Hand-over note after the customer visit

The customer is a specialist maker of automation axes who sells through dealers to builders of clean-room equipment. They want a small enclosed linear slide module: one motor-driven axis that carries a tool plate or fixture. Expect 300 a year. It sells in the premium class; buyers pay for cleanliness and service life, but not for show.

What it must do:
- 100 mm stroke at up to 500 mm/s.
- 312 N of thrust continuously, 930 N for short peaks.
- Carry 60 kg lying flat. The load may sit off-centre, giving 145 N m in pitch or 118 N m in roll, one at a time.
- Carry 15 kg upright, and hold it when the power fails.
- Return to a position within ±0.02 mm.
- Run 3,000 km at full load. Greasing within that life must not need the body opened.

What it must fit:
- At most 540 mm long, 120 mm wide and 90 mm high, motor and connectors included. At most 7 kg.
- Machine bed: M5 screws from below in two rows 76 mm apart, at 100 mm pitch, five to a row, with two 5 mm dowels 300 mm apart in one row.
- Tool plate: four M5 on 88 mm across by 60 mm along the travel, with two 5 mm dowels 88 mm apart on the cross centreline.
- The dealers' stock amplifiers: 230 V, for a 200 W rotary servo motor at 3,000 rpm. 24 V is available.
- M12 round connectors and a 6 mm extraction hose, all at one end.

Where it works: dry ISO class 5 clean rooms at room temperature. It must not shed particles into the room, and the outside is wiped down, so we want few ledges and no loose cables.

Dealers do the repairs. They must be able to change the motor with hand tools, without realigning the guides or the drive.

**Design reasoning**

### What the off-centre load asks

Lying flat, 60 kg is about 600 N. The pitch moment puts it 242 mm out along the travel (145 N m / 600 N), the roll moment 197 mm out to the side. These two cases size the guides and carriage. Upright, 15 kg plus about 1.2 kg of carriage pulls with 160 N, well inside the continuous thrust, but something must hold it without power.

### From 3,000 rpm to 500 mm/s

At 50 turns a second the drive must advance 10 mm a turn. A toothed belt would need a pulley of 10/π = 3.2 mm diameter, so it would need a reducer, with its own room and play. A 16 x 10 ball screw does it directly. The 200 W motor gives 0.64 N m, or 2π × 0.64 / 0.01 = 402 N without losses; 312 N leaves 22% for friction. The 1.9 N m peak gives 930 N on the same basis.

A ball screw runs back under load. The upright load puts 160 N × 0.01 / 2π = 0.25 N m on it, so the motor has a 1.3 N m spring-applied brake.

### Where the motor goes

The motor has a 60 mm flange and is 100 mm long. Folded beside a 105 mm body it makes 165 mm, against 120 allowed; folded below, it breaks the height limit. In line outside the body it takes as much length as inside, and adds another box to wipe. So it goes inside, under the top seal.

The fit is tight. With the axis 32.5 mm above the underside, the flange reaches down to 2.5 mm. The base is milled to a 2 mm floor there, which leaves 0.5 mm of air. That costs stiffness at the motor end and makes cooling harder.

Between the stop faces I need 291 mm: saddle 111, stroke 100, overtravel 2 × 20 and buffers 2 × 20. Motor, supports and lead space bring the body to 450 mm. This works only because the fixed screw bearings tuck under the saddle at the drive end. Standing clear of it, they would add about 65 mm and break the length limit.

### Two rails with the screw between them

A single central rail would carry roll on its own width and push the screw above it. Two size 12 miniature rails, 62 mm apart, leave the middle free for a low screw. Each carries two long blocks 74 mm apart. In pitch the worst block sees 600/4 + 145,000/(2 × 74) = 1,130 N; in roll, 1,100 N. With C = 5,820 N and a load factor of 1.2, pitch gives 50 km × (5,820/1,360)³, about 3,900 km.

Pitch loads the carriage top hardest. At the lifted end each corner pulls with 145,000/(2 × 60) − 600/4 = 1,060 N, 23 mm outside the screws into the saddle. Beside its holes, that half of the deck keeps 22 mm of width, 8 mm thick: about 104 MPa, well below the yield of 6061-T6.

### Closing a top that the carriage must pass

Bellows need room for a folded stack at each end and pump air on every stroke. I use a still steel strip, 72 mm wide and 0.1 mm thick, held down by magnetic tape in the side covers' rims. The carriage lifts it over two rollers, passes beneath and lays it down again. The load rails stand outside the strip's edges, so the load path goes round it.

Bent to a 30 mm radius, the strip sees 190,000 × 0.1 / 60, about 320 MPa. It is therefore full-hard 301, which is also magnetic. An anchor at the drive end sets its pull, about 10 N. At each end of the carriage a sprung rocker presses two small rollers on it with about 7.5 N. A suction port in the drive end plate keeps the inside below room pressure, and a vent through the saddle lets air past.

### Keeping the screw straight

Two angular contact bearings, back to back, fix the screw at the drive end. Their housing and the motor flange are one milled piece, located on the base by two pins, so a new motor centres on its pilot. A double-disc coupling takes the remaining offset. The far bearing slides in its bore to allow for growth.

Nothing else on the screw line is pinned. The nut has 0.5 mm of room all round in the saddle; it is tightened with the carriage at the fixed bearings, where the screw centres it. Then the carriage runs to the idle end and the nut positions the floating block. Both rail seats and both bearing pads are one milled plane, so heights need no shims.

### Running out of stroke

Limit sensors trip 2 mm past the stroke, 18 mm before the buffers. Payload and rotor carry an estimated 10 J at full speed; over 18 mm that is 560 N, inside the motor's peak. If the limits fail, each end has two urethane buffers that can give 7 mm before anything else meets. At about 740 N/mm a pair takes 18 J, with some 5 kN on its support.

### Making 300 a year

The base, side covers and saddle have constant sections, so they are extruded, then milled only where they locate or must clear something. Bearing supports, end plates and carriage top are milled from 6061-T6. The carriage cover and sensor flag are laser-cut and folded stainless. Rollers and pins are turned; 600 to 1,200 a year would not repay moulds. Screw, rails, bearings, motor and coupling are bought.

### Leads, assembly and service

Motor and sensors all sit on the base, so no cable moves. Three M12 plugs sit in the drive end plate, with keyed plugs inside.

Assembly runs rails, motor seat, blocks, saddle, screw, floating block, coupling and motor. Then come sensors, drive end plate, side covers, idle end plate, carriage top, strip, hold-down rollers, anchor caps and cover.

The dealers' instructions for a motor change begin with the upright slide: its load comes off first, while the brake still holds it; with the brake released or the motor out, the screw would let it run down. To change the motor, a dealer releases the strip's drive clamp, takes off the side covers with both end plates' upper screws, pushes the carriage, with the 230 V locked off and 24 V on the brake, to where the coupling's clamp screw can be reached, unplugs the leads, frees the motor's two sockets and the earth screw, and removes the drive end plate. Then the coupling hub and four screws let the motor out. The strip anchor comes away with the plate and keeps its setting. Guides and screw stay put. The nut is greased through a plugged hole in one side cover, at the idle end of the stroke. The blocks carry lubricators rated for some 5,000 km.

### Check against the brief

- Stroke and speed: met, 100 mm and 500 mm/s.
- Thrust: 312 N and 930 N are not shown yet. Both need friction to stay within the assumed 22%, so the drag of screw, bearings, guides and strip must be added up before release. Continuous running is to be tested for heat, because the motor is shut in.
- 60 kg with pitch or roll: met by calculation, 1,130 N on the worst block, rated 5,300 N static, and about 104 MPa in the carriage top, which yields at 240 MPa or more.
- 15 kg upright, power off: met, brake at five times the load.
- ±0.02 mm: to be tested. There is no linear scale, so play in the nut counts fully. The screw's order sets no limit on it yet, and must call for a preloaded nut.
- 3,000 km: met by calculation for the guides, at 3,900 km under payload and pitch moment, and still if 312 N of thrust at the load face adds its 15 N m (312 N × 48.5 mm) all the time: 1.2 × (600/4 + 160,000/(2 × 74)) = 1,480 N, and 50 km × (5,820/1,480)³ gives about 3,040 km. Blocks 72 mm apart would miss it, at about 2,800 km. That is 1% to spare on an assumed load factor, so the life is still to be confirmed with the blocks' maker. The spacing leaves 1.3 mm of metal between the saddle's end screw holes and its buffer face. In a 5 kN blow each buffer presses there with 2,500 N on 95 mm², or 26 MPa, which bends the metal across a 3.4 mm hole to 0.75 × 26 × (3.4/1.3)² = 133 MPa, well below the yield. Only 0.45 mm is left between the idle-end blocks and the nut's flange, to be checked against the blocks' length tolerance. Screw and bearings are to be confirmed; the strip's bending life and the wear of the hold-down rollers on their plain pins are to be tested.
- Greasing with the body closed: met, if the lubricators last as rated.
- Size: met, 482 of 540 mm over the hose fitting, 106 of 120 mm over the grease plug, 81 of 90 mm high.
- Mass: about 6.4 kg estimated, to be weighed.
- Bed, tool plate, connectors and hose: met. Below are two rows of five M5, 76 mm apart at 100 mm pitch, with dowel holes 300 mm apart; on top, M5 on 88 x 60 mm with dowel holes 88 mm apart; at the drive end, three M12 plugs and a 6 mm hose fitting.
- Amplifier: the motor's 230 V, 200 W and 3,000 rpm fit. Whether the dealers' amplifiers read its encoder has to be asked.
- Class 5: to be tested with suction on.
- Wiping down: partly met. No cable hangs loose. The base has plain sides, because T-slots would collect dirt; that costs about 50 g. So would sunk screw heads in the end plates: their screws are countersunk, only M3 at the upper corners because an M4 head would reach the edge, and flush caps close the holes over the strip anchor's screws. Four M4 holes in the outer sides of the load rails still stand open to dirt; nothing uses them, and they must go.
- Motor change: met, with no realignment: the coupling takes 0.15 mm of offset, and seat and motor add up to 0.1 mm at worst.
- Cost: not costed.

Two weak spots remain. The 2 mm floor needs a flat machine bed under it; how flat is still to be worked out and put to the customer. The floating block is held by friction alone, about 4 kN against a 5 kN buffer blow, so a hard crash at that end can shift it and it must then be reset. That stays open: the block needs pins or a key, fitted once it is set.

We can't release the slide until its drag is shown to stay within the 22% and the blocks' maker has confirmed their life and their length tolerance.

design.py (build123d, millimetres) builds the pieces and their assembly, and ends with product, the parts list, where each made piece names the folder of its shop programs. Its other words: bodies: what moves as one, the first standing still; joins: how the copies of a body hold; joints: a tree, each at 0 in the pose drawn; flexible: thin and springy; stops: copies that meet at the end of a range; couples: gears, screws, belts and cables; springs: their two ends; cables: drawn only; order: each copy with the way it comes from, and how far; show: about six seconds of the product at work; stands: false if it is held, hung or bolted down; mounted: what a wall, door or bench holds; bends: pressed aside as the other moves; carries: the load of its use; yearly: how many are made in a year; spec: the ratings, loads, sizes and flows of such a product; drives: what moves each axis; tools: tool points with their payload; unit: two parts of one bought reducer or screw; tolerances: datums, sizes and fits that matter, by piece. Part 1 of 3:

FILE: design.py
"""Enclosed ball-screw linear slide, 100 class: 100 mm stroke, 10 mm lead, housed 200 W servo motor.

x runs across, y along the travel with the drive at +y, z up from the underside.
Prismatic pieces keep their heights above the underside; round pieces lie along their own z.
"""

from functools import cache
from math import asin, atan2, cos, degrees, hypot, radians, sin, sqrt, tan

from build123d import *


# ---------------------------------------------------------------- sizes
# Holes: pitch, clearance hole and counterbore for each thread
PITCH = {3: 0.5, 4: 0.7, 5: 0.8, 6: 1, 16: 1.5}
CLEAR = {3: 3.4, 4: 4.5, 5: 5.5}
COUNTERBORE = {3: 6, 4: 8, 5: 9}
SUNK_HEAD = 2.24  # ISO 10642 head over thread diameter
DRILL_POINT = 140
LEAD_IN = 0.3
BORE_LEAD_IN = 0.5
DOWEL_D, DOWEL_L = 5, 16
GRIP_D, SLIP_D = 4.98, 5.05  # reamed where an m6 dowel is pressed in, and in the piece that is lowered onto it
DIAMOND_L, DIAMOND_SHANK, DIAMOND_LAND, DIAMOND_W = 7, 5, 1.5, 4  # the second pin of a pair is relieved toward the first, and the pair takes 0.08 of error in pitch
COLLAR_D, COLLAR_T, COLLAR_SEAT_D, COLLAR_SINK = 7, 2, 8, 2.2  # it is pressed home on its collar, which the other piece then covers
DIE_R = 0.4  # smallest corner of an extrusion

# Travel
STROKE = 100
OVERTRAVEL = 20  # at each end, up to the buffers
MID_STROKE_Y = -52
CARRIAGE_Y = -22.5
LEAD = 10
AXIS_Z = 32.5  # screw and motor
FIRST_Y, LAST_Y = MID_STROKE_Y - STROKE / 2, MID_STROKE_Y + STROKE / 2

# Body
BODY_L, BODY_W, BODY_H = 450, 105, 64
END_Y = BODY_L / 2
SHOULDER_R = 4.5
STEP_Z = 27  # lower edge of the side covers
SIDE_SCREW_Z, SIDE_SCREW_PITCH = 36, 185
SIDE_SCREW_Y = [-SIDE_SCREW_PITCH, 0, SIDE_SCREW_PITCH]

# Base profile
BASE_W, BASE_R = 100, 5
FLOOR_Z, TROUGH_X = 7, 25
LEDGE_Z, SEAT_Z = 28.2, 27  # ledge as extruded and as milled
WALL_X, WALL_Z = 45, 47
CHAMBER_X, CHAMBER_FLOOR, CHAMBER_TOP = (28, 44), 12, 19
CORD_D, CORD_Z, CORD_GROOVE_W, CORD_GROOVE_DEPTH = 2, 30.5, 2.4, 1.6
RAIL_SHOULDER_R = 4.5
BAY_X, BAY_Y, BAY_Z, BAY_R = 31, 83, 2, 8.5  # motor bay
RELIEF_Y, RELIEF_Z = 122, 18  # the -x ledge is cut away beside the motor, for outlets up to 14 proud and 40 wide
MOUNT_X, MOUNT_PITCH, MOUNT_DEPTH = 38, 100, 8.5  # M5 and 5 H7 holes in the underside, blind to keep the body shut
MOUNT_HOLES = [(s * MOUNT_X, k * MOUNT_PITCH) for s in (1, -1) for k in range(-2, 3)]
MOUNT_DOWELS = [(MOUNT_X, s * 1.5 * MOUNT_PITCH) for s in (1, -1)]
EARTH_AT = (38, 218)

# Side covers
COVER_WALL, COVER_FOOT = 1.8, 2.5
RIM_X, RIM_Z, RIM_BACK_X = 31, 61, 37
TAPE_W, TAPE_T, TAPE_X, REBATE_X = 4, 1, 33.4, 35.6  # magnetic tape
PORT_AT = (BODY_W / 2 - SHOULDER_R, BODY_H - SHOULDER_R)
PORT_R, PORT_OPEN = 3.7, 80  # screw port

# End plates
PLATE_T = 8
STEP_R = 1.5  # inside corner under the side cover
PLATE_LOW_SCREW = (41.5, 23)
DRIVE_LOW_SCREW = (PLATE_LOW_SCREW[0], 6.5)  # below the motor's way out
PLATE_THREAD = 10
PLUG_THREAD, PLUG_X, PLUG_Z = 16, 16, (14, 41)
POWER_AT, ENCODER_AT = (-PLUG_X, PLUG_Z[1]), (PLUG_X, PLUG_Z[1])
SUCTION_AT, SIGNAL_AT = (-PLUG_X, PLUG_Z[0]), (PLUG_X, PLUG_Z[0])

# Dust strip and its clamps
STRIP_W, STRIP_Y = 72, (-END_Y, END_Y + 2)
STRIP_T, STRIP_R, STRIP_CROWN, STRIP_HOLE = 0.1, 30, 1.5, 4.2  # full-hard 301 foil, which is magnetic
CLAMP_W, CLAMP_T, CLAMP_R, CLAMP_Y, CLAMP_SCREW_X = 16, 3, 2, 216, 22
CLAMP_THREAD = 10

# Strip anchor: it slides 1.5 either way on two dowels in the drive end plate. Two screws draw it, a set screw locks it
ANCHOR_X, ANCHOR_W, ANCHOR_H, ANCHOR_GAP = 30, 17, 10, 1.5
ANCHOR_SCREW_X, ANCHOR_SINK, ANCHOR_THREAD, ANCHOR_DOWEL_X, ANCHOR_DOWEL_HOLE = 8, 5, 8, 15.5, 5.2
ANCHOR_CAP_D, ANCHOR_CAP_T, ANCHOR_CAP_SINK = 6.04, 1.2, 2  # pressed in flush over the two screws and the set screw
ANCHOR_Z = BODY_H - ANCHOR_H / 2
ANCHOR_SCREWS = [(s * ANCHOR_SCREW_X, ANCHOR_Z) for s in (1, -1)]
ANCHOR_DOWELS = [(s * ANCHOR_DOWEL_X, ANCHOR_Z) for s in (1, -1)]
ANCHOR_CLAMP_HOLES = [(s * CLAMP_SCREW_X, END_Y - CLAMP_Y) for s in (1, -1)]

RAIL_X, RAIL_W, RAIL_H, RAIL_L, RAIL_PITCH = 31, 12, 8, 270, 25
RAIL_Y, RAIL_SCREWS, RAIL_SINK, RACE_Z, RACE_R = MID_STROKE_Y, 11, 4.5, 5.6, 1.2
RAIL_SHOULDER_X = RAIL_X + RAIL_W / 2
RAIL_HOLE_Y = [(k - (RAIL_SCREWS - 1) / 2) * RAIL_PITCH for k in range(RAIL_SCREWS)]
RAIL_HOLES = [(s * RAIL_X, RAIL_Y + y) for s in (1, -1) for y in RAIL_HOLE_Y]
BLOCK_W, BLOCK_L, BLOCK_BODY_L, BLOCK_H, BLOCK_LIFT, LUBRICATOR_L = 27, 47.1, 33.3, 13, 2, 5
BLOCK_PATTERN, BLOCK_SPACING = (20, 20), 74
BLOCK_Z = SEAT_Z + BLOCK_H
BLOCKS = [(sx * RAIL_X, sy * BLOCK_SPACING / 2) for sx in (1, -1) for sy in (1, -1)]
BLOCK_HOLES = [(x + sx * BLOCK_PATTERN[0] / 2, y + sy * BLOCK_PATTERN[1] / 2) for x, y in BLOCKS for sx in (1, -1) for sy in (1, -1)]
INNER_BLOCK_HOLES = [p for p in BLOCK_HOLES if abs(p[0]) < RAIL_X]
OUTER_BLOCK_HOLES = [p for p in BLOCK_HOLES if abs(p[0]) > RAIL_X]

# Ball nut with DIN 69051 flange
SCREW_D, SCREW_TURNS, GROOVE_R, GROOVE_DEPTH = 16, 21, 1.65, 1.4
NUT_D, NUT_L, NUT_FLANGE_D, NUT_FLANGE_T, NUT_FLATS, NUT_PCD = 28, 47, 48, 10, 40, 38
NUT_HOLES = [(NUT_PCD / 2 * cos(radians(a)), AXIS_Z + NUT_PCD / 2 * sin(radians(a))) for a in (45, 135, 225, 315)]
NIPPLE_THREAD, NIPPLE_SHANK, NIPPLE_ANGLE, NIPPLE_SEAT_R = 6, 5, 157.5, 23.5  # in the flange's rim, between two holes
NIPPLE_WAY = (cos(radians(NIPPLE_ANGLE)), 0, sin(radians(NIPPLE_ANGLE)))

# Saddle
SADDLE_Y, SADDLE_TOP, NECK_X = (-61, 50), 65.5, 27
NUT_BORE = 29  # the nut floats in it, and is centred by the screw before its flange is tightened
WING_X, WING_Z, HAUNCH_X, HAUNCH_Z = 44, 43, 37.5, 45.5
MASTER_X = RAIL_X - BLOCK_W / 2
BOSS_X = {1: MASTER_X, -1: MASTER_X - 0.3}  # the boss lies against a master block, at +x, and clears the other
BOSS_Z, BOSS_END_Y = 14, -21
TUNNEL_X, TUNNEL_Z, TUNNEL_R = 18, 50.5, 6.5
VENT_W, VENT_H, VENT_Z = 22, 6, 56.5
SADDLE_STEP_Y, SADDLE_STEP_Z = 32, 62  # room for the lifting rollers
NUT_THREAD, TOP_THREAD, SADDLE_DOWEL_DEPTH = 12, 11, 9
SUNK_BLOCK_HOLES = [p for p in INNER_BLOCK_HOLES if abs(p[1]) < SADDLE_STEP_Y]
TOP_SCREW_X, TOP_SCREW_Y = 21, 18
TOP_SCREWS = [(sx * TOP_SCREW_X, sy * TOP_SCREW_Y) for sx in (1, -1) for sy in (1, -1)]
TOP_DOWELS = [(TOP_SCREW_X, 0), (-TOP_SCREW_X, 0)]
TOP_DOWEL_Z = SADDLE_TOP - SADDLE_DOWEL_DEPTH + 0.5

# Grease hole in the -x side cover: the nut's nipple stands behind it at the idle end of the stroke
GREASE_Y, GREASE_Z, GREASE_HOLE = FIRST_Y + SADDLE_Y[0] - NUT_FLANGE_T / 2, 52, 7

# Motor: 60 flange, 50 pilot, M5 on a 70 circle, shaft 14 x 30
MOTOR_Y, MOTOR_W, MOTOR_L, MOTOR_FLANGE_T = 102, 60, 100, 7
MOTOR_PILOT_D, MOTOR_PILOT_L, MOTOR_PCD, MOTOR_SHAFT_D, MOTOR_SHAFT_L = 50, 3, 70, 14, 30
STATOR_L, ENCODER_D, ENCODER_L = 52, 50, 20
OUTLET_X, POWER_OUTLET, ENCODER_OUTLET = 41, (40, 60, 20), (82, 96, 14)  # both centred on the -x face: from, to, width
MOTOR_HOLES = [(MOTOR_PCD / 2 * cos(radians(a)), AXIS_Z + MOTOR_PCD / 2 * sin(radians(a))) for a in (45, 135, 225, 315)]

# Bearings (bore, outside, width) and what clamps them
FIXED_BEARING, FLOATING_BEARING, ROLLER_BEARING = (12, 28, 8), (10, 26, 8), (3, 7, 3)
FIXED_Y, FLOATING_Y = 20, -216
SHOULDER_Y = FIXED_Y + 2 * FIXED_BEARING[2]
SPACER_D, SPACER_BORE, SPACER_L = 17, 12.05, 4
LOCK_NUT_D, LOCK_NUT_L, LOCK_NUT_Y = 22, 8, SHOULDER_Y + SPACER_L
CIRCLIP_D, CIRCLIP_T = 9.6, 1
COUPLING_D, COUPLING_L, HUB_L, FLEX_L, JOURNAL_D = 30, 33, 11, 3, 10
COUPLING_Y = MOTOR_Y - MOTOR_SHAFT_L + HUB_L - COUPLING_L
PINCH_X, PINCH_Z, PINCH_AT = 10.5, 3, (6, COUPLING_L - 6)
PINCH_ANGLE = 25  # turned so far, the clamp screws are reached between the buffers
RETAINER_T, RETAINER_GAP, RETAINER_BORE, RETAINER_SPIGOT_D, RETAINER_R = 4, 1, 22, 27.9, 3
RETAINER_PITCH = 26
RETAINER_HOLES = [(sx * RETAINER_PITCH / 2, sz * RETAINER_PITCH / 2) for sx in (1, -1) for sz in (1, -1)]

# Buffers: a pair gives 740 N/mm, and has 7 mm before anything else meets. That takes 18 J; the payload and the rotor
# at full speed bring 10 J, and 16 J if the motor drives on at its peak
BUFFER_D, BUFFER_L, BUFFER_STUD, BUFFER_THREAD, BUFFER_Z = 14, 20, 6, 7.5, 56
DRIVE_BUFFERS = [(s * 17, BUFFER_Z) for s in (1, -1)]  # inside the motor's screws
IDLE_BUFFERS = [(s * 21, BUFFER_Z) for s in (1, -1)]  # outside the nut's flange
DRIVE_STOP_Y = LAST_Y + OVERTRAVEL + SADDLE_Y[1] + BUFFER_L
IDLE_STOP_Y = FIRST_Y - OVERTRAVEL + SADDLE_Y[0] - BUFFER_L

# Motor seat with the fixed bearing housing
TOWER_X, TOWER_Y, TOWER_BORE = 16.5, (FIXED_Y - 2, SHOULDER_Y + 3), 23
CRADLE_X, CRADLE_Z, CRADLE_D, CRADLE_R = 24, (8, 28.5), 33, 5.5
FOOT_X, FOOT_Z, FOOT_L, HEEL_X = 44, 39, 28, 30.5  # the feet run on beside the motor
PILOT_DEPTH, MOTOR_THREAD, RETAINER_THREAD = 3.5, 10.3, 7
SEAT_MID_Y, HEEL_Y = DRIVE_STOP_Y + FOOT_L / 2, DRIVE_STOP_Y + FOOT_L
SEAT_SCREW_X, SEAT_SCREW_PITCH = 37.5, 18
SEAT_SCREWS = [(sx * SEAT_SCREW_X, SEAT_MID_Y + sy * SEAT_SCREW_PITCH / 2) for sx in (1, -1) for sy in (1, -1)]
SEAT_DOWELS = [(s * SEAT_SCREW_X, SEAT_MID_Y) for s in (1, -1)]
DOWEL_Z = CHAMBER_TOP + 1

# Floating bearing block, from its inner face; it also takes the idle strip clamp
IDLE_T, IDLE_X, IDLE_BOTTOM, IDLE_R = 21.5, (20, 27), 15, 4.2
IDLE_RECESS = 3  # for the heads of the nut's screws
IDLE_FOOT_HOLES = [(s * 35.5, y) for s in (1, -1) for y in (-5.5, -15.5)]
IDLE_SCREWS = [(x, IDLE_STOP_Y + y) for x, y in IDLE_FOOT_HOLES]
IDLE_CLAMP_HOLES = [(s * CLAMP_SCREW_X, -CLAMP_Y - IDLE_STOP_Y) for s in (1, -1)]

# Carriage top: four M5 on 88 x 60 and two 5 H7 holes take the load
LOAD_RAIL_X, LOAD_RAIL_L, LOAD_Z = (38, 50), 74, 81
LOAD_X, LOAD_PITCH = 44, 60
LOAD_HOLES = [(sx * LOAD_X, sy * LOAD_PITCH / 2) for sx in (1, -1) for sy in (1, -1)]
LOAD_DOWELS = [(LOAD_X, 0), (-LOAD_X, 0)]
FLANK_Y, FLANK_Z = 23, 75
LOAD_THREAD, LOAD_DOWEL_DEPTH, FLANK_THREAD = 10, 8, 7
DECK_Y, DECK_Z, DECK_R, DECK_SINK = 33.5, 73.5, 3.2, 5.2
ARM_Y, ARM_Z = 64, 75.5

# Carriage cover
HOOD_W, HOOD_L, HOOD_Z, HOOD_T, HOOD_R = 99, 158, 80, 0.8, 0.8
HOOD_SCREW_Y, HOOD_SCREW_Z, HOOD_HOLE, HOOD_PLAY, HOOD_GAP = 58, 71.5, 3.8, 0.5, 0.2
ARM_X = HOOD_W / 2 - HOOD_T

# Strip rollers and hold-down frames
PIN_D, PIN_HOLE = 3, 3.1
CLIP_GROOVE_D, CLIP_T, CLIP_GROOVE_W, PIN_END = 2.3, 0.6, 0.65, 1.35
LIFT_D, LIFT_L, LIFT_Y, LIFT_Z, LIFT_BORE = 9, 75.4, 41, 70, 5
LIFT_AXLE_D, LIFT_AXLE_L = 2.98, 2 * ARM_X - 0.8  # slides through arms and bearings by hand; the cover's skirts keep it in
LIFT_SEAT_D = ROLLER_BEARING[1] - 0.07  # press fit of a 683 bearing in acetal, shut in between shoulder and arm
PRESS_D, PRESS_L, PRESS_Y, SIDE_PLAY = 8, 23, 73, 0.2
PRESS_LIFT, PRESS_CHAMFER = 0.3, 0.8  # the taut strip holds the rollers so far off its seat; a side cover slides in under the chamfer
PRESS_Z = BODY_H + STRIP_T + PRESS_LIFT + PRESS_D / 2
PIVOT_Y, PIVOT_Z, EYE_R, LUG_TIP_Z = 60, 73.3, 3.2, 70.6
ROCKER_W, ROCKER_HEEL, ROCKER_TAIL = 24, (9.5, 2.3), (9, 3.4)
ROCKER_CROWN = ROCKER_TAIL[1]
FRAME_L, FRAME_W, FRAME_Y, FRAME_PAD_X, FRAME_SCREW_X = 95, 9, 50, 38, 43
FRAME_TOP = HOOD_Z - HOOD_T
FRAME_SCREWS = [(sx * FRAME_SCREW_X, sy * FRAME_Y) for sx in (1, -1) for sy in (1, -1)]
TONGUE_X, TONGUE_Y, TONGUE_Z = 17, 71, 77
SPRING_D, SPRING_WIRE, SPRING_COILS, SPRING_FREE, SPRING_L = 4.6, 0.6, 6, 9.6, 7  # a pair gives 7.5 N at the rollers
SPRING_X, SPRING_Y, SPRING_POCKET, SPRING_TOP = 6, 66.3, 5, 77.7
SPRINGS = [(s * SPRING_X, SPRING_Y) for s in (1, -1)]
PIVOT_CLIP_X = TONGUE_X + SIDE_PLAY / 2
AXLE_CLIP_X = ROCKER_W / 2 + PRESS_L + 2 * SIDE_PLAY
ROCKER_LIFT, ROCKER_DROP = [degrees(asin((TONGUE_Z - PIVOT_Z) / hypot(y, z)) - atan2(z, y)) for y, z in (ROCKER_HEEL, ROCKER_TAIL)]

# Sensors and their flag
FLAG_L, FLAG_T, FLAG_R, FLAG_TIP_X, FLAG_Z, FLAG_TOP = 28, 1, 1, 37, 53, 64
FLAG_SCREW_Y, FLAG_SCREW_Z, SMALL_THREAD = 7, 59.5, 6.5
SENSOR_X, SENSOR_H, SENSOR_T, SENSOR_GAP, SENSOR_FOOT, SENSOR_HOLE_Y = (31.5, 43.5), 13, 6, 6, 2.5, 4
LIMIT_PAST = 2
SENSOR_Y = [FIRST_Y - LIMIT_PAST - FLAG_L / 2, LAST_Y - FLAG_L / 2, LAST_Y + LIMIT_PAST + FLAG_L / 2]  # limit, home, limit
WALL_MID_X = (WALL_X + BASE_W / 2) / 2
SENSOR_HOLES = [(WALL_MID_X, y + s * SENSOR_HOLE_Y) for y in SENSOR_Y for s in (1, -1)]
CABLE_CLIP_Y = [-70, 50, 95]

# Keyed, latching plugs inside: width, height, length in the socket and out of it. All stand above the base's walls, open to the fingers
# when the side covers are off. The sockets of the motor's two leads have a foot like the sensors'
SENSOR_PLUG, SENSOR_SOCKET_X = (3.4, 6, 4, 5), 41
LEAD_PLUG, SOCKET_X, SOCKET_Y, SOCKET_L = (10, 7, 8, 8), 38, 149, 14
LATCH_W, LATCH_L, LATCH_H = 1.2, 1.5, 0.4
PLUG_AXIS_Z = WALL_Z + SENSOR_H / 2
SOCKET_HOLES = [(sx * WALL_MID_X, SOCKET_Y + sy * SENSOR_HOLE_Y) for sx in (1, -1) for sy in (1, -1)]

FOOT = (Align.CENTER, Align.CENTER, Align.MIN)
HEAD = (Align.CENTER, Align.CENTER, Align.MAX)


# ---------------------------------------------------------------- sketches, planes and holes
def outline(corners, radius=0):
    """A face through corners (x, y) or (x, y, radius)."""
    with BuildSketch() as sketch:
        with BuildLine():
            Polyline([c[:2] for c in corners], close=True)
        make_face()
        for x, y, *given in corners:
            if r := given[0] if given else radius:
                fillet(sketch.vertices().sort_by_distance((x, y, 0))[0], r)
    return sketch.sketch


def both_sides(half):
    """The corners of the +x half, followed by their mirror images."""
    return [*half, *[(-x, *rest) for x, *rest in reversed(half)]]


def oblong(x0, y0, x1, y1, radius=0):
    return outline([(x0, y0), (x1, y0), (x1, y1), (x0, y1)], radius)


def across(y):
    """The cross-section plane at y; it faces -y."""
    return Plane.XZ.offset(-y)


def facing(point, direction):
    return Plane(origin=point, z_dir=direction).location


def on_top(points, z):
    return [Location((x, y, z)) for x, y in points]


def on_end(points, y, way):
    return [facing((x, y, z), (0, way, 0)) for x, z in points]


def on_flank(points, x):
    return [facing((x, y, z), (x, 0, 0)) for y, z in points]


def turned(profile):
    """A body of revolution about z through points (radius, z)."""
    with BuildPart() as body:
        with BuildSketch(Plane.XZ):
            add(outline(profile))
        revolve(axis=Axis.Z)
    return body.part


def tap_drill(d):
    return round(d - PITCH[d], 2)


def pilot_drill(d):
    return round(d - 0.21, 1)


def point_length(d):
    return d / 2 / tan(radians(DRILL_POINT / 2))


def drilled_depth(d, thread):
    return thread + 2 * PITCH[d]


@cache
def tapped_hole(d, thread):
    """A blind thread at its major diameter, with the tap drill's run-out beneath it."""
    r, deep = tap_drill(d) / 2, drilled_depth(d, thread)
    return turned([(0, 0), (d / 2, 0), (d / 2, -thread), (r, -thread), (r, -deep), (0, -deep - point_length(2 * r))])


@cache
def plain_hole(d, depth, lead_in=0):
    mouth = [(d / 2 + lead_in, 0), (d / 2, -lead_in)] if lead_in else [(d / 2, 0)]
    return turned([(0, 0), *mouth, (d / 2, -depth), (0, -depth)])


@cache
def dowel_hole(d, depth):
    """A blind reamed hole with its pilot drill's run-out."""
    r, pilot = d / 2, pilot_drill(d) / 2
    return turned([(0, 0), (r + LEAD_IN, 0), (r, -LEAD_IN), (r, -depth), (pilot, -depth), (pilot, -depth - 1), (0, -depth - 1 - point_length(2 * pilot))])


@cache
def counterbored_hole(d, sink, depth):
    r, big = CLEAR[d] / 2, COUNTERBORE[d] / 2
    return turned([(0, 0), (big, 0), (big, -sink), (r, -sink), (r, -depth), (0, -depth)])


@cache
def countersunk_hole(d, depth):
    return plain_hole(CLEAR[d], depth, (SUNK_HEAD * d - CLEAR[d]) / 2)


def drill(hole, places):
    """Takes the hole out of the part that is being built, at each place."""
    with Locations(*places):
        add(hole, mode=Mode.SUBTRACT)


# ---------------------------------------------------------------- body
def base_section(stock=0):
    """With stock: the extrusion, before its underside and the inner faces of its walls are milled."""
    side, wall = BASE_W / 2, WALL_X - stock
    root, half = side - CORD_GROOVE_DEPTH, CORD_GROOVE_W / 2
    groove = [(side, -half), (root, -half), (root, half), (side, half)]
    with BuildSketch() as section:
        add(outline(both_sides([(side, 0, BASE_R), *[(x, CORD_Z + z) for x, z in groove],
                                (side, WALL_Z), (wall, WALL_Z, 0), (wall, LEDGE_Z, 0), (TROUGH_X, LEDGE_Z), (TROUGH_X, FLOOR_Z)]), DIE_R))
        for s in (1, -1):
            add(oblong(s * CHAMBER_X[0], CHAMBER_FLOOR, s * CHAMBER_X[1], CHAMBER_TOP, DIE_R), mode=Mode.SUBTRACT)
        if stock:
            add(oblong(BASE_R - side, -stock, side - BASE_R, stock))
    return section.sketch


def rail_seat_edge(s):
    """The outer edge of the milled plane on one ledge. Each rail lies against its shoulder; both are cut in one set-up, parallel within 0.01."""
    y0, y1, end = RAIL_Y - RAIL_L / 2, RAIL_Y + RAIL_L / 2, END_Y + 10
    corners = [(WALL_X, -end), (WALL_X, y0, RAIL_SHOULDER_R), (RAIL_SHOULDER_X, y0), (RAIL_SHOULDER_X, y1), (WALL_X, y1, RAIL_SHOULDER_R), (WALL_X, end)]
    return [(s * x, *rest) for x, *rest in corners]


def rail_seat(s):
    edge = rail_seat_edge(s)
    return outline([(0, edge[0][1]), *edge, (0, edge[-1][1])])


def motor_bay():
    return outline(both_sides([(BAY_X, BAY_Y, BAY_R), (BAY_X, END_Y + 20)]))


RELIEF_EDGE = [(-TROUGH_X + 10, RELIEF_Y), (-CHAMBER_X[1], RELIEF_Y, BAY_R), (-CHAMBER_X[1], END_Y + 10)]


def make_base_profile():
    ledge = SEAT_Z - CHAMBER_TOP + 1
    with BuildPart() as base:
        extrude(Plane.XZ * base_section(), END_Y, both=True)
        for s in (1, -1):
            extrude(Plane.XY.offset(SEAT_Z) * rail_seat(s), LEDGE_Z - SEAT_Z, mode=Mode.SUBTRACT)
        extrude(Plane.XY.offset(BAY_Z) * motor_bay(), WALL_Z, mode=Mode.SUBTRACT)
        extrude(Plane.XY.offset(RELIEF_Z) * outline([*RELIEF_EDGE, (RELIEF_EDGE[0][0], RELIEF_EDGE[-1][1])]), WALL_Z, dir=(0, 0, 1), mode=Mode.SUBTRACT)
        drill(plain_hole(3, ledge), on_top(RAIL_HOLES, SEAT_Z))
        drill(plain_hole(4, ledge), on_top([EARTH_AT], SEAT_Z))
        drill(plain_hole(5, ledge), on_top(SEAT_SCREWS + IDLE_SCREWS, SEAT_Z))
        drill(plain_hole(COLLAR_SEAT_D, COLLAR_SINK), on_top(SEAT_DOWELS[1:], SEAT_Z))
        drill(plain_hole(GRIP_D, ledge, LEAD_IN), on_top(SEAT_DOWELS[:1], SEAT_Z) + on_top(SEAT_DOWELS[1:], SEAT_Z - COLLAR_SINK))
        drill(tapped_hole(3, SMALL_THREAD), on_top(SENSOR_HOLES + SOCKET_HOLES, WALL_Z))
        drill(tapped_hole(5, MOUNT_DEPTH), [facing((x, y, 0), (0, 0, -1)) for x, y in MOUNT_HOLES])
        drill(dowel_hole(DOWEL_D, MOUNT_DEPTH), [facing((x, y, 0), (0, 0, -1)) for x, y in MOUNT_DOWELS])
        for s, low_screw in ((1, DRIVE_LOW_SCREW), (-1, PLATE_LOW_SCREW)):
            drill(plain_hole(3, BASE_W / 2 - WALL_X), on_flank([(y, SIDE_SCREW_Z) for y in SIDE_SCREW_Y], s * BASE_W / 2))
            drill(tapped_hole(4, PLATE_THREAD), on_end(both_sides([low_screw]), s * END_Y, s))
    return base.part


def side_cover_section():
    side, roof = BODY_W / 2, BODY_H - COVER_WALL
    foot, wall = side - COVER_FOOT, side - COVER_WALL
    mouth = [(PORT_AT[0] + 2 * PORT_R * cos(radians(a)), PORT_AT[1] + 2 * PORT_R * sin(radians(a))) for a in (225 - PORT_OPEN / 2, 225 + PORT_OPEN / 2)]
    with BuildSketch() as port:
        with Locations(PORT_AT):
            Circle(PORT_R)
            Rectangle(PORT_R, PORT_R - 1, align=(Align.MIN, Align.MIN))
        add(outline([PORT_AT, *mouth]), mode=Mode.SUBTRACT)
    with BuildSketch() as section:
        add(outline([(foot, STEP_Z), (side, STEP_Z), (side, BODY_H, SHOULDER_R), (REBATE_X, BODY_H, 0), (REBATE_X, BODY_H - TAPE_T, 0), (RIM_X, BODY_H - TAPE_T), (RIM_X, RIM_Z),
                     (RIM_BACK_X, RIM_Z), (RIM_BACK_X + 1, roof), (wall, roof, SHOULDER_R - COVER_WALL), (wall, WALL_Z), (foot, WALL_Z - 1)], DIE_R))
        add(port.sketch)
        with Locations(PORT_AT):
            Circle(tap_drill(3) / 2, mode=Mode.SUBTRACT)
    return section.sketch


def make_side_cover():
    with BuildPart() as cover:
        extrude(Plane.XZ * side_cover_section(), END_Y, both=True)
        drill(countersunk_hole(3, COVER_FOOT), on_flank([(y, SIDE_SCREW_Z) for y in SIDE_SCREW_Y], BODY_W / 2))
        for s in (1, -1):
            drill(plain_hole(3, PLATE_THREAD), on_end([PORT_AT], s * END_Y, s))
    return cover.part


def make_service_side_cover():
    """The -x cover; it is fitted turned end for end."""
    with BuildPart() as cover:
        add(make_side_cover())
        drill(plain_hole(GREASE_HOLE, COVER_WALL), on_flank([(-GREASE_Y, GREASE_Z)], BODY_W / 2))
    return cover.part


def end_plate_outline():
    return outline(both_sides([(BASE_W / 2, 0, BASE_R), (BASE_W / 2, STEP_Z, STEP_R), (BODY_W / 2, STEP_Z), (BODY_W / 2, BODY_H, SHOULDER_R)]))


def end_plate(low_screw):
    """Its inner face lies at y = 0, its outer face toward -y."""
    with BuildPart() as plate:
        extrude(across(0) * end_plate_outline(), PLATE_T)
        drill(countersunk_hole(3, PLATE_T), on_end(both_sides([PORT_AT]), -PLATE_T, -1))  # an M4 head would reach the edge
        drill(countersunk_hole(4, PLATE_T), on_end(both_sides([low_screw]), -PLATE_T, -1))
    return plate.part


def make_idle_end_plate():
    return end_plate(PLATE_LOW_SCREW)


DRIVE_PLATE_PLUGS = [(-x, z) for x, z in (POWER_AT, ENCODER_AT, SIGNAL_AT)]  # the plate is fitted turned by half a turn
DRIVE_PLATE_SUCTION = [(-SUCTION_AT[0], SUCTION_AT[1])]


def make_drive_end_plate():
    with BuildPart() as plate:
        add(end_plate(DRIVE_LOW_SCREW))
        drill(counterbored_hole(3, ANCHOR_SINK, PLATE_T), on_end(ANCHOR_SCREWS, -PLATE_T, -1))
        drill(plain_hole(4, PLATE_T), on_end([(0, ANCHOR_Z)], -PLATE_T, -1))
        drill(plain_hole(COUNTERBORE[3], ANCHOR_CAP_SINK), on_end([(0, ANCHOR_Z)], -PLATE_T, -1))
        drill(plain_hole(GRIP_D, PLATE_T, LEAD_IN), on_end(ANCHOR_DOWELS, -PLATE_T, -1))
        drill(plain_hole(PLUG_THREAD, PLATE_T), on_end(DRIVE_PLATE_PLUGS, -PLATE_T, -1))  # M16 x 1.5 for M12 panel plugs
        drill(plain_hole(5, PLATE_T), on_end(DRIVE_PLATE_SUCTION, -PLATE_T, -1))  # M5 suction port
    return plate.part


def anchor_outline():
    return oblong(-ANCHOR_X, ANCHOR_GAP, ANCHOR_X, ANCHOR_W)


def make_strip_anchor():
    """The strip's tensioner. The drive end plate's inner face lies at y = 0; the anchor comes away with it and leaves the motor's way out free."""
    with BuildPart() as anchor:
        extrude(Plane.XY.offset(BODY_H) * anchor_outline(), -ANCHOR_H)
        drill(tapped_hole(3, ANCHOR_THREAD), on_end(ANCHOR_SCREWS, ANCHOR_GAP, -1))
        drill(plain_hole(ANCHOR_DOWEL_HOLE, ANCHOR_W, LEAD_IN), on_end(ANCHOR_DOWELS, ANCHOR_GAP, -1))
        drill(plain_hole(4, ANCHOR_H), on_top(ANCHOR_CLAMP_HOLES, BODY_H))
    return anchor.part


def clamp_outline():
    return oblong(-STRIP_W / 2, -CLAMP_W / 2, STRIP_W / 2, CLAMP_W / 2, CLAMP_R)


def make_strip_clamp():
    with BuildPart() as clamp:
        extrude(clamp_outline(), CLAMP_T)
        drill(countersunk_hole(4, CLAMP_T), on_top(both_sides([(CLAMP_SCREW_X, 0)]), CLAMP_T))
    return clamp.part


# The strip climbs from each hold-down roller over the lifting roller; its wave takes up 3.7 mm at 10 N, and bends it to 300 MPa.
# The anchor is drawn up until the crown lies 5 mm under the load faces, 3 mm under the cover: that is 10 N, and 0.3 mm either
# way gives 4 to 15 N. The wave is drawn in arcs and straights with a flat top
STRIP_RISE = LIFT_Z + LIFT_D / 2 + STRIP_CROWN - BODY_H
STRIP_FOOT_Y = PRESS_Y + sqrt(PRESS_LIFT * (2 * STRIP_R - PRESS_D - PRESS_LIFT))
STRIP_TOP_Y = LIFT_Y - sqrt(STRIP_CROWN * (2 * STRIP_R - LIFT_D - STRIP_CROWN))
STRIP_ARCS = 2 * STRIP_R + STRIP_T
STRIP_RAMP = sqrt((STRIP_FOOT_Y - STRIP_TOP_Y) ** 2 + (STRIP_ARCS - STRIP_RISE) ** 2 - STRIP_ARCS**2)
STRIP_SLOPE = degrees(atan2(STRIP_FOOT_Y - STRIP_TOP_Y, STRIP_ARCS - STRIP_RISE) - atan2(STRIP_RAMP, STRIP_ARCS))


def make_dust_strip():
    with BuildPart() as strip:
        with BuildSketch(Plane.YZ):
            with BuildLine():
                ends = []
                for lift in (0, STRIP_T):
                    run = Line((STRIP_Y[0], lift), (CARRIAGE_Y - STRIP_FOOT_Y, lift))
                    for way, straight in ((1, STRIP_RAMP), (-1, 2 * STRIP_TOP_Y), (-1, STRIP_RAMP), (1, STRIP_Y[1] - CARRIAGE_Y - STRIP_FOOT_Y)):
                        arc = JernArc(run @ 1, run % 1, STRIP_R + (STRIP_T - lift if way > 0 else lift), way * STRIP_SLOPE)
                        run = Line(arc @ 1, arc @ 1 + (arc % 1) * straight)
                    ends.append(run @ 1)
                Line(*ends)
                Line((STRIP_Y[0], 0), (STRIP_Y[0], STRIP_T))
            make_face()
        extrude(amount=STRIP_W / 2, both=True)
        drill(plain_hole(STRIP_HOLE, STRIP_T), on_top(both_sides([(CLAMP_SCREW_X, CLAMP_Y), (CLAMP_SCREW_X, -CLAMP_Y)]), STRIP_T))
    return strip.part


# ---------------------------------------------------------------- drive
def make_motor_seat():
    """Motor flange, coupling cradle and fixed bearing housing in one piece, on two feet."""
    half = MOTOR_W / 2
    with BuildPart() as seat:
        extrude(across(MOTOR_Y) * oblong(-half, AXIS_Z - half, half, AXIS_Z + half), MOTOR_Y - DRIVE_STOP_Y)
        feet = outline(both_sides([(FOOT_X, DRIVE_STOP_Y), (FOOT_X, HEEL_Y), (HEEL_X, HEEL_Y), (HEEL_X, MOTOR_Y)]))
        extrude(Plane.XY.offset(SEAT_Z) * feet, FOOT_Z - SEAT_Z)
        cradle = outline(both_sides([(CRADLE_X, TOWER_Y[0]), (CRADLE_X, DRIVE_STOP_Y, CRADLE_R), (half, DRIVE_STOP_Y), (half, MOTOR_Y)]))
        extrude(Plane.XY.offset(CRADLE_Z[0]) * cradle, CRADLE_Z[1] - CRADLE_Z[0])
        extrude(across(TOWER_Y[1]) * oblong(-TOWER_X, CRADLE_Z[1], TOWER_X, AXIS_Z + TOWER_X), TOWER_Y[1] - TOWER_Y[0])
        rear, front = on_end([(0, AXIS_Z)], MOTOR_Y, 1), on_end([(0, AXIS_Z)], TOWER_Y[0], -1)
        drill(plain_hole(MOTOR_PILOT_D, PILOT_DEPTH, BORE_LEAD_IN), rear)
        drill(plain_hole(CRADLE_D, MOTOR_Y - TOWER_Y[1]), rear)
        drill(plain_hole(FIXED_BEARING[1], SHOULDER_Y - TOWER_Y[0], BORE_LEAD_IN), front)
        drill(plain_hole(TOWER_BORE, TOWER_Y[1] - TOWER_Y[0]), front)
        drill(tapped_hole(5, MOTOR_THREAD), on_end(MOTOR_HOLES, MOTOR_Y, 1))
        drill(tapped_hole(3, RETAINER_THREAD), on_end([(x, AXIS_Z + z) for x, z in RETAINER_HOLES], TOWER_Y[0], -1))
        buffers = on_end(DRIVE_BUFFERS, MOTOR_Y, 1)
        drill(plain_hole(CLEAR[4], MOTOR_Y - DRIVE_STOP_Y - BUFFER_THREAD), buffers)
        drill(plain_hole(4, MOTOR_Y - DRIVE_STOP_Y), buffers)
        drill(plain_hole(CLEAR[5], FOOT_Z - SEAT_Z), on_top(SEAT_SCREWS, FOOT_Z))
        drill(plain_hole(SLIP_D, FOOT_Z - SEAT_Z, LEAD_IN), [facing((x, y, SEAT_Z), (0, 0, -1)) for x, y in SEAT_DOWELS])
    return seat.part


def floating_block_outline():
    lower, upper = IDLE_X
    return outline(both_sides([(lower, IDLE_BOTTOM), (lower, SEAT_Z, IDLE_R), (FOOT_X, SEAT_Z), (FOOT_X, FOOT_Z), (upper, FOOT_Z, IDLE_R), (upper, BODY_H)]))


def make_floating_bearing_block():
    """Its inner face lies at y = 0. It has no dowels: the carriage, run up to it, centres it on the screw within the play of its foot holes."""
    with BuildPart() as block:
        extrude(across(0) * floating_block_outline(), IDLE_T)
        drill(plain_hole(NUT_FLANGE_D, IDLE_RECESS), on_end([(0, AXIS_Z)], 0, 1))
        drill(plain_hole(FLOATING_BEARING[1], IDLE_T, BORE_LEAD_IN), on_end([(0, AXIS_Z)], -IDLE_RECESS, 1))
        drill(tapped_hole(4, BUFFER_THREAD), on_end(IDLE_BUFFERS, 0, 1))
        drill(tapped_hole(4, CLAMP_THREAD), on_top(IDLE_CLAMP_HOLES, BODY_H))
        drill(plain_hole(CLEAR[5], FOOT_Z - SEAT_Z), on_top(IDLE_FOOT_HOLES, FOOT_Z))
    return block.part


RETAINER_SPIGOT_L = FIXED_Y - TOWER_Y[0] + RETAINER_GAP


def retainer_outline():
    return oblong(-TOWER_X, -TOWER_X, TOWER_X, TOWER_X, RETAINER_R)


def make_bearing_retainer():
    """Its spigot bears on the outer rings; the plate stays clear of the housing."""
    with BuildPart() as retainer:
        extrude(retainer_outline(), -RETAINER_T)
        Cylinder(RETAINER_SPIGOT_D / 2, RETAINER_SPIGOT_L, align=FOOT)
        chamfer(retainer.edges().group_by(Axis.Z)[-1], LEAD_IN)
        Hole(RETAINER_BORE / 2)
        drill(plain_hole(CLEAR[3], RETAINER_T), on_top(RETAINER_HOLES, 0))
    return retainer.part


def make_bearing_spacer():
    with BuildPart() as spacer:
        Cylinder(SPACER_D / 2, SPACER_L, align=FOOT)
        Hole(SPACER_BORE / 2)
        chamfer(spacer.edges().filter_by(GeomType.CIRCLE), LEAD_IN)
    return spacer.part


# ---------------------------------------------------------------- carriage
def saddle_section(stock=0):
    """With stock: the extrusion, before block seats, boss and top are machined."""
    def half(s):
        corners = [(BOSS_X[s] + stock, BOSS_Z, 3 + stock), (BOSS_X[s] + stock, BLOCK_Z - stock), (WING_X, BLOCK_Z - stock), (WING_X, WING_Z, DIE_R), (HAUNCH_X, WING_Z, DIE_R),
                   (HAUNCH_X, HAUNCH_Z, 1), (NECK_X, HAUNCH_Z, 2), (NECK_X, SADDLE_TOP + stock)]
        return [(s * x, *rest) for x, *rest in corners[::s]]

    with BuildSketch() as section:
        add(outline(half(1) + half(-1)))
        with Locations((0, AXIS_Z)):
            Circle(NUT_BORE / 2, mode=Mode.SUBTRACT)
        with Locations((0, VENT_Z)):
            RectangleRounded(VENT_W, VENT_H, 2, mode=Mode.SUBTRACT)
    return section.sketch


def saddle_tunnel():
    """Room for the fixed bearing housing at the drive end of the travel."""
    return outline(both_sides([(TUNNEL_X, BOSS_END_Y, TUNNEL_R), (TUNNEL_X, SADDLE_Y[1])]))


def make_saddle():
    nut_face, end = SADDLE_Y
    with BuildPart() as saddle:
        extrude(across(end) * saddle_section(), end - nut_face)
        extrude(Plane.XY.offset(BLOCK_Z) * oblong(-WING_X, BOSS_END_Y, WING_X, end), -BLOCK_Z, mode=Mode.SUBTRACT)
        extrude(Plane.XY.offset(BLOCK_Z) * saddle_tunnel(), TUNNEL_Z - BLOCK_Z, mode=Mode.SUBTRACT)
        for s, y in ((1, end), (-1, nut_face)):
            extrude(Plane.XY.offset(SADDLE_STEP_Z) * oblong(-WING_X, s * SADDLE_STEP_Y, WING_X, y), SADDLE_TOP - SADDLE_STEP_Z, mode=Mode.SUBTRACT)
        drill(plain_hole(NUT_BORE, 1, BORE_LEAD_IN), on_end([(0, AXIS_Z)], nut_face, -1))
        drill(tapped_hole(5, NUT_THREAD), on_end(NUT_HOLES, nut_face, -1))
        drill(plain_hole(COUNTERBORE[3], SADDLE_TOP - SADDLE_STEP_Z), on_top(SUNK_BLOCK_HOLES, SADDLE_TOP))
        drill(plain_hole(CLEAR[3], SADDLE_STEP_Z - BLOCK_Z), on_top(INNER_BLOCK_HOLES, SADDLE_STEP_Z))
        drill(plain_hole(CLEAR[3], WING_Z - BLOCK_Z), on_top(OUTER_BLOCK_HOLES, WING_Z))
        drill(tapped_hole(5, TOP_THREAD), on_top(TOP_SCREWS, SADDLE_TOP))
        drill(plain_hole(COLLAR_SEAT_D, COLLAR_SINK), on_top(TOP_DOWELS[1:], SADDLE_TOP))
        drill(dowel_hole(GRIP_D, SADDLE_DOWEL_DEPTH), on_top(TOP_DOWELS[:1], SADDLE_TOP) + on_top(TOP_DOWELS[1:], SADDLE_TOP - COLLAR_SINK))
        drill(tapped_hole(3, SMALL_THREAD), on_flank(both_sides([(FLAG_SCREW_Y, FLAG_SCREW_Z)]), NECK_X))
    return saddle.part


def roller_window(s):
    return outline(both_sides([(LOAD_RAIL_X[0], s * DECK_Y, DECK_R), (LOAD_RAIL_X[0], s * (ARM_Y + 20))]))


def make_carriage_top():
    """A deck that passes under the strip, two load rails, and four arms for rollers, frames and cover."""
    inner, outer = LOAD_RAIL_X
    with BuildPart() as top:
        underside = Plane.XY.offset(SADDLE_TOP)
        extrude(underside * oblong(-inner, -ARM_Y, inner, ARM_Y), DECK_Z - SADDLE_TOP)
        for s in (1, -1):
            extrude(underside * roller_window(s), DECK_Z - SADDLE_TOP, mode=Mode.SUBTRACT)
        for s in (1, -1):
            extrude(underside * oblong(s * inner, -ARM_Y, s * ARM_X, ARM_Y), ARM_Z - SADDLE_TOP)
            extrude(underside * oblong(s * inner, -LOAD_RAIL_L / 2, s * outer, LOAD_RAIL_L / 2), LOAD_Z - SADDLE_TOP)
            drill(tapped_hole(4, FLANK_THREAD), on_flank(both_sides([(FLANK_Y, FLANK_Z)]), s * outer))
            drill(plain_hole(3, ARM_X - inner), on_flank(both_sides([(HOOD_SCREW_Y, HOOD_SCREW_Z)]), s * ARM_X))
            drill(plain_hole(PIN_D, ARM_X - inner, LEAD_IN), on_flank(both_sides([(LIFT_Y, LIFT_Z)]), s * ARM_X))
        drill(plain_hole(3, ARM_Z - SADDLE_TOP), on_top(FRAME_SCREWS, ARM_Z))
        drill(tapped_hole(5, LOAD_THREAD), on_top(LOAD_HOLES, LOAD_Z))
        drill(dowel_hole(DOWEL_D, LOAD_DOWEL_DEPTH), on_top(LOAD_DOWELS, LOAD_Z))
        drill(counterbored_hole(5, DECK_SINK, DECK_Z - SADDLE_TOP), on_top(TOP_SCREWS, DECK_Z))
        drill(plain_hole(SLIP_D, DECK_Z - SADDLE_TOP, LEAD_IN), [facing((x, y, SADDLE_TOP), (0, 0, -1)) for x, y in TOP_DOWELS])
    return top.part


HOOD_BEND = HOOD_R + HOOD_T
HOOD_FLAT = (HOOD_W / 2 - HOOD_BEND, HOOD_L / 2 - HOOD_BEND)
HOOD_NOTCH = (LOAD_RAIL_X[0] - HOOD_PLAY, LOAD_RAIL_L / 2 + HOOD_PLAY)


def skirt_section(edge):
    """A bend and its skirt, with the outer face at edge."""
    with BuildSketch() as section:
        with Locations((edge - HOOD_BEND, HOOD_Z - HOOD_BEND)):
            Circle(HOOD_BEND)
            Circle(HOOD_R, mode=Mode.SUBTRACT)
            Rectangle(HOOD_BEND, HOOD_BEND, align=(Align.MIN, Align.MIN), mode=Mode.INTERSECT)
        add(oblong(edge - HOOD_T, SADDLE_TOP, edge, HOOD_Z - HOOD_BEND))
    return section.sketch


def make_carriage_cover():
    (flat_x, flat_y), (notch_x, notch_y) = HOOD_FLAT, HOOD_NOTCH
    skirt = HOOD_Z - HOOD_BEND - SADDLE_TOP
    with BuildPart() as cover:
        extrude(Plane.XY.offset(HOOD_Z) * oblong(0, 0, flat_x, flat_y), -HOOD_T)
        extrude(Plane.XY.offset(HOOD_Z) * oblong(notch_x, 0, flat_x, notch_y), -HOOD_T, mode=Mode.SUBTRACT)
        extrude(across(flat_y) * skirt_section(HOOD_W / 2), flat_y - notch_y)
        extrude(Plane.YZ * skirt_section(HOOD_L / 2), flat_x)
        # Below the bends the skirts run on and close the corner
        extrude(Plane.XY.offset(SADDLE_TOP) * oblong(ARM_X, flat_y, HOOD_W / 2, HOOD_L / 2), skirt)
        extrude(Plane.XY.offset(SADDLE_TOP) * oblong(flat_x, HOOD_L / 2 - HOOD_T, ARM_X - HOOD_GAP, HOOD_L / 2), skirt)
        drill(plain_hole(HOOD_HOLE, HOOD_T), on_flank([(HOOD_SCREW_Y, HOOD_SCREW_Z)], HOOD_W / 2))
        mirror(about=Plane.YZ)
        mirror(about=Plane.XZ)
    return cover.part


def support_frame_outline():
    near, far = FRAME_Y - FRAME_W / 2, FRAME_Y + FRAME_W / 2
    return outline(both_sides([(FRAME_L / 2, near, 1), (FRAME_L / 2, far, 1), (TONGUE_X, TONGUE_Y, 1)]))


LUG_X = (ROCKER_W / 2 + SIDE_PLAY, TONGUE_X)


def make_support_frame():
    """Spans the strip; two lugs carry the roller frame and the tongue takes its springs."""
    with BuildPart() as frame:
        extrude(Plane.XY.offset(ARM_Z) * support_frame_outline(), FRAME_TOP - ARM_Z)
        extrude(Plane.XY.offset(ARM_Z) * oblong(-FRAME_PAD_X, 0, FRAME_PAD_X, TONGUE_Y), TONGUE_Z - ARM_Z, mode=Mode.SUBTRACT)
        for s in (1, -1):
            extrude(Plane.XY.offset(TONGUE_Z) * oblong(s * LUG_X[0], PIVOT_Y - EYE_R, s * LUG_X[1], PIVOT_Y + EYE_R), LUG_TIP_Z - TONGUE_Z)
        drill(plain_hole(PIN_HOLE, 2 * TONGUE_X), on_flank([(PIVOT_Y, PIVOT_Z)], TONGUE_X))
        drill(plain_hole(SPRING_POCKET, SPRING_TOP - TONGUE_Z), [facing((x, y, TONGUE_Z), (0, 0, -1)) for x, y in SPRINGS])
        drill(countersunk_hole(3, FRAME_TOP - ARM_Z), on_top(both_sides([(FRAME_SCREW_X, FRAME_Y)]), FRAME_TOP))
    return frame.part


AXLE_AT = (PRESS_Y - PIVOT_Y, PRESS_Z - PIVOT_Z)
SPRING_SEATS, SPRING_SEAT_Z = [(x, y - PIVOT_Y) for x, y in SPRINGS], SPRING_TOP - SPRING_L - PIVOT_Z

def roller_frame_outline():
    (y, z), r = AXLE_AT, EYE_R
    tail = -ROCKER_TAIL[0]
    return outline([(0, r), (tail, ROCKER_CROWN), (tail, ROCKER_CROWN - 1.6), (-2.5, -2.5, 3), (y - 2, z - r, 3), (y + r, z - r, 2.5), (y + r, z + 2, 2), ROCKER_HEEL])


def make_roller_frame():
    """Rocks about its origin. Lifted, its heel meets the support frame; let down, its tail does, with the rollers level with the side covers' rims."""
    with BuildPart() as rocker:
        extrude(Plane.YZ * roller_frame_outline(), ROCKER_W / 2, both=True)
        drill(plain_hole(PIN_HOLE, ROCKER_W), on_flank([(0, 0), AXLE_AT], ROCKER_W / 2))
        drill(plain_hole(SPRING_POCKET, ROCKER_CROWN - SPRING_SEAT_Z), on_top(SPRING_SEATS, ROCKER_CROWN))
    return rocker.part


def make_hold_down_roller():
    with BuildPart() as roller:
        Cylinder(PRESS_D / 2, PRESS_L)
        chamfer(roller.edges().filter_by(GeomType.CIRCLE), PRESS_CHAMFER)
        Hole(PIN_HOLE / 2)
    return roller.part


def make_lifting_roller():
    with BuildPart() as roller:
        Cylinder(LIFT_D / 2, LIFT_L)
        chamfer(roller.edges().filter_by(GeomType.CIRCLE), LEAD_IN)
        Hole(LIFT_BORE / 2)
        drill(plain_hole(LIFT_SEAT_D, ROLLER_BEARING[2], LEAD_IN), [facing((0, 0, s * LIFT_L / 2), (0, 0, s)) for s in (1, -1)])
    return roller.part


def make_lifting_axle():
    with BuildPart() as axle:
        Cylinder(LIFT_AXLE_D / 2, LIFT_AXLE_L)
        chamfer(axle.edges().filter_by(GeomType.CIRCLE), LEAD_IN)
    return axle.part


def pin_length(clip_x):
    return 2 * (clip_x + CLIP_GROOVE_W + PIN_END)


def grooved_pin(clip_x):
    """A pin with a DIN 6799 groove outside clip_x at each end."""
    with BuildPart() as pin:
        Cylinder(PIN_D / 2, pin_length(clip_x))
        chamfer(pin.edges().filter_by(GeomType.CIRCLE), LEAD_IN)
        with BuildSketch(Plane.XZ):
            for s in (1, -1):
                add(oblong(CLIP_GROOVE_D / 2, s * clip_x, PIN_D, s * (clip_x + CLIP_GROOVE_W)))
        revolve(axis=Axis.Z, mode=Mode.SUBTRACT)
    return pin.part


def make_pivot_pin():
    return grooved_pin(PIVOT_CLIP_X)


def make_roller_axle():
    return grooved_pin(AXLE_CLIP_X)


def make_rocker_spring():
    with BuildPart() as spring:
        Cylinder(SPRING_D / 2, SPRING_L, align=FOOT)
        Hole(SPRING_D / 2 - SPRING_WIRE)
    return spring.part


def make_sensor_flag():
    with BuildPart() as flag:
        section = outline([(NECK_X, FLAG_TOP), (NECK_X, FLAG_Z, FLAG_R + FLAG_T), (FLAG_TIP_X, FLAG_Z), (FLAG_TIP_X, FLAG_Z + FLAG_T),
                           (NECK_X + FLAG_T, FLAG_Z + FLAG_T, FLAG_R), (NECK_X + FLAG_T, FLAG_TOP)])
        extrude(Plane.XZ * section, FLAG_L / 2, both=True)
        drill(plain_hole(CLEAR[3], FLAG_T), on_flank(both_sides([(FLAG_SCREW_Y, FLAG_SCREW_Z)]), NECK_X + FLAG_T))
    return flag.part


# ---------------------------------------------------------------- bought parts
def rail_section(play=0):
    with BuildSketch() as section:
        add(oblong(-RAIL_W / 2 - play, 0, RAIL_W / 2 + play, RAIL_H + 10 * play))
        with Locations(*both_sides([(RAIL_W / 2 + play, RACE_Z)])):
            Circle(RACE_R - play, mode=Mode.SUBTRACT)
    return section.sketch


def make_guide_rail():
    with BuildPart() as rail:
        extrude(Plane.XZ * rail_section(), RAIL_L / 2, both=True)
        drill(counterbored_hole(3, RAIL_SINK, RAIL_H), on_top([(0, y) for y in RAIL_HOLE_Y], RAIL_H))
    return rail.part


BLOCK_TAPS = [(sx * BLOCK_PATTERN[0] / 2, sy * BLOCK_PATTERN[1] / 2) for sx in (1, -1) for sy in (1, -1)]
BLOCK_THREAD = 3.5


def make_guide_block():
    """Its lubricator, at -y, wicks oil onto the races for some 5000 km. The greasing hole at +y takes a needle when the side cover is off."""
    cap = oblong(0.3 - BLOCK_W / 2, BLOCK_LIFT, BLOCK_W / 2 - 0.3, BLOCK_H - 0.4, 1)
    with BuildPart() as block:
        extrude(Plane.XZ * oblong(-BLOCK_W / 2, BLOCK_LIFT, BLOCK_W / 2, BLOCK_H, 0.3), BLOCK_BODY_L / 2, both=True)
        extrude(Plane.XZ * cap, BLOCK_L / 2, both=True)  # end caps and wipers
        extrude(across(-BLOCK_L / 2) * oblong(0.6 - BLOCK_W / 2, BLOCK_LIFT, BLOCK_W / 2 - 0.6, BLOCK_H - 0.7, 1), LUBRICATOR_L)
        extrude(Plane.XZ * rail_section(0.03), BLOCK_L, both=True, mode=Mode.SUBTRACT)
        drill(plain_hole(3, BLOCK_THREAD), on_top(BLOCK_TAPS, BLOCK_H))
        drill(plain_hole(2, 4), on_end([(0, BLOCK_H - 3)], BLOCK_L / 2, 1))
    return block.part


LOCK_THREAD_Y = (SHOULDER_Y + 2, COUPLING_Y - 1)


def make_ball_screw():
    """Rolled 16 x 10 right-hand thread with machined ends; z is the slide's y. A key in the idle end holds it while the lock nut is tightened."""
    r, fixed, floating, journal, groove = SCREW_D / 2, FIXED_BEARING[0] / 2, FLOATING_BEARING[0] / 2, JOURNAL_D / 2, CIRCLIP_D / 2
    start, collar, end = FLOATING_Y - 4, FLOATING_Y + FLOATING_BEARING[2], COUPLING_Y + HUB_L
    with BuildPart() as turn:
        path = Helix(LEAD, LEAD, r + GROOVE_R - GROOVE_DEPTH)
        with BuildSketch(Plane.XZ):
            with Locations((r + GROOVE_R - GROOVE_DEPTH, 0)):
                Circle(GROOVE_R)
        sweep(path=path, is_frenet=True)
    with BuildPart() as screw:
        add(turned([(0, start), (floating - 0.5, start), (floating, start + 0.5), (floating, FLOATING_Y - CIRCLIP_T - 0.1), (groove, FLOATING_Y - CIRCLIP_T - 0.1), (groove, FLOATING_Y),
                    (floating, FLOATING_Y), (floating, collar), (6.5, collar), (6.5, collar + 2), (r, collar + 3.5), (r, FIXED_Y), (fixed, FIXED_Y), (fixed, LOCK_THREAD_Y[1] - 0.6),
                    (fixed - 0.6, LOCK_THREAD_Y[1]), (journal, LOCK_THREAD_Y[1]), (journal, end - 0.5), (journal - 0.5, end), (0, end)]))
        for k in range(SCREW_TURNS):
            with Locations((0, 0, collar + 6 + k * LEAD)):
                add(turn.part, mode=Mode.SUBTRACT)
        with BuildSketch(Plane.XY.offset(start)):
            RegularPolygon(2.5, 6, major_radius=False)
        extrude(amount=5, mode=Mode.SUBTRACT)
    return screw.part


def nipple_port(r):
    """A point on the axis of the nut's grease port."""
    return (r * NIPPLE_WAY[0], -r * NIPPLE_WAY[2], -NUT_FLANGE_T / 2)


NIPPLE_SEAT = facing(nipple_port(NIPPLE_SEAT_R), (*nipple_port(1)[:2], 0))


def make_ball_nut():
    """The flange's seat lies at z = 0, the body above it. The grease port leads in between the wipers."""
    with BuildPart() as nut:
        Cylinder(NUT_FLANGE_D / 2, NUT_FLANGE_T, align=HEAD)
        Box(NUT_FLANGE_D, NUT_FLATS, NUT_FLANGE_T, align=HEAD, mode=Mode.INTERSECT)
        with PolarLocations(NUT_PCD / 2, 3, -45, 135), Locations((0, 0)):
            Hole(CLEAR[5] / 2)
        mirror(about=Plane.YZ, mode=Mode.INTERSECT)
        Cylinder(NUT_D / 2 - 0.01, NUT_L - NUT_FLANGE_T, align=FOOT)
        chamfer(nut.edges().group_by(Axis.Z)[-1], BORE_LEAD_IN)
        Hole(SCREW_D / 2 + 0.04)
        drill(plain_hole(23, 1), [facing((0, 0, NUT_L - NUT_FLANGE_T), (0, 0, 1)), facing((0, 0, -NUT_FLANGE_T), (0, 0, -1))])  # wipers
        drill(turned([(0, 1), (4.5, 1), (4.5, 0), (NIPPLE_THREAD / 2, 0), (NIPPLE_THREAD / 2, -NIPPLE_SHANK - 1), (1, -NIPPLE_SHANK - 1), (1, -NIPPLE_SEAT_R), (0, -NIPPLE_SEAT_R)]), [NIPPLE_SEAT])
    return nut.part


def make_grease_nipple():
    """DIN 3405 funnel type, for a needle nozzle."""
    with BuildPart() as nipple:
        with BuildSketch():
            RegularPolygon(3.5, 6, major_radius=False)
        extrude(amount=3)
        Cylinder(NIPPLE_THREAD / 2, NIPPLE_SHANK, align=HEAD)
        drill(plain_hole(1.5, 3 + NIPPLE_SHANK, 1.8), on_top([(0, 0)], 3))
    return nipple.part


def make_grease_hole_plug():
    r = GREASE_HOLE / 2
    return turned([(0, -COVER_WALL - 1.5), (r - 0.5, -COVER_WALL - 1.5), (r + 0.4, -COVER_WALL - 0.3), (r + 0.4, -COVER_WALL), (r, -COVER_WALL), (r, 0), (5, 0), (5, 0.4), (4, 1), (0, 1)])


def make_anchor_cap():
    with BuildPart() as cap:
        Cylinder(ANCHOR_CAP_D / 2, ANCHOR_CAP_T, align=HEAD)
    return cap.part


def ring(bore, outside, width, edge=0):
    with BuildPart() as body:
        Cylinder(outside / 2, width, align=FOOT)
        if edge:
            chamfer(body.edges().filter_by(GeomType.CIRCLE), edge)
        Hole(bore / 2)
    return body.part


def make_inner_ring(bore, outside, width):
    return ring(bore, bore + 0.32 * (outside - bore), width)
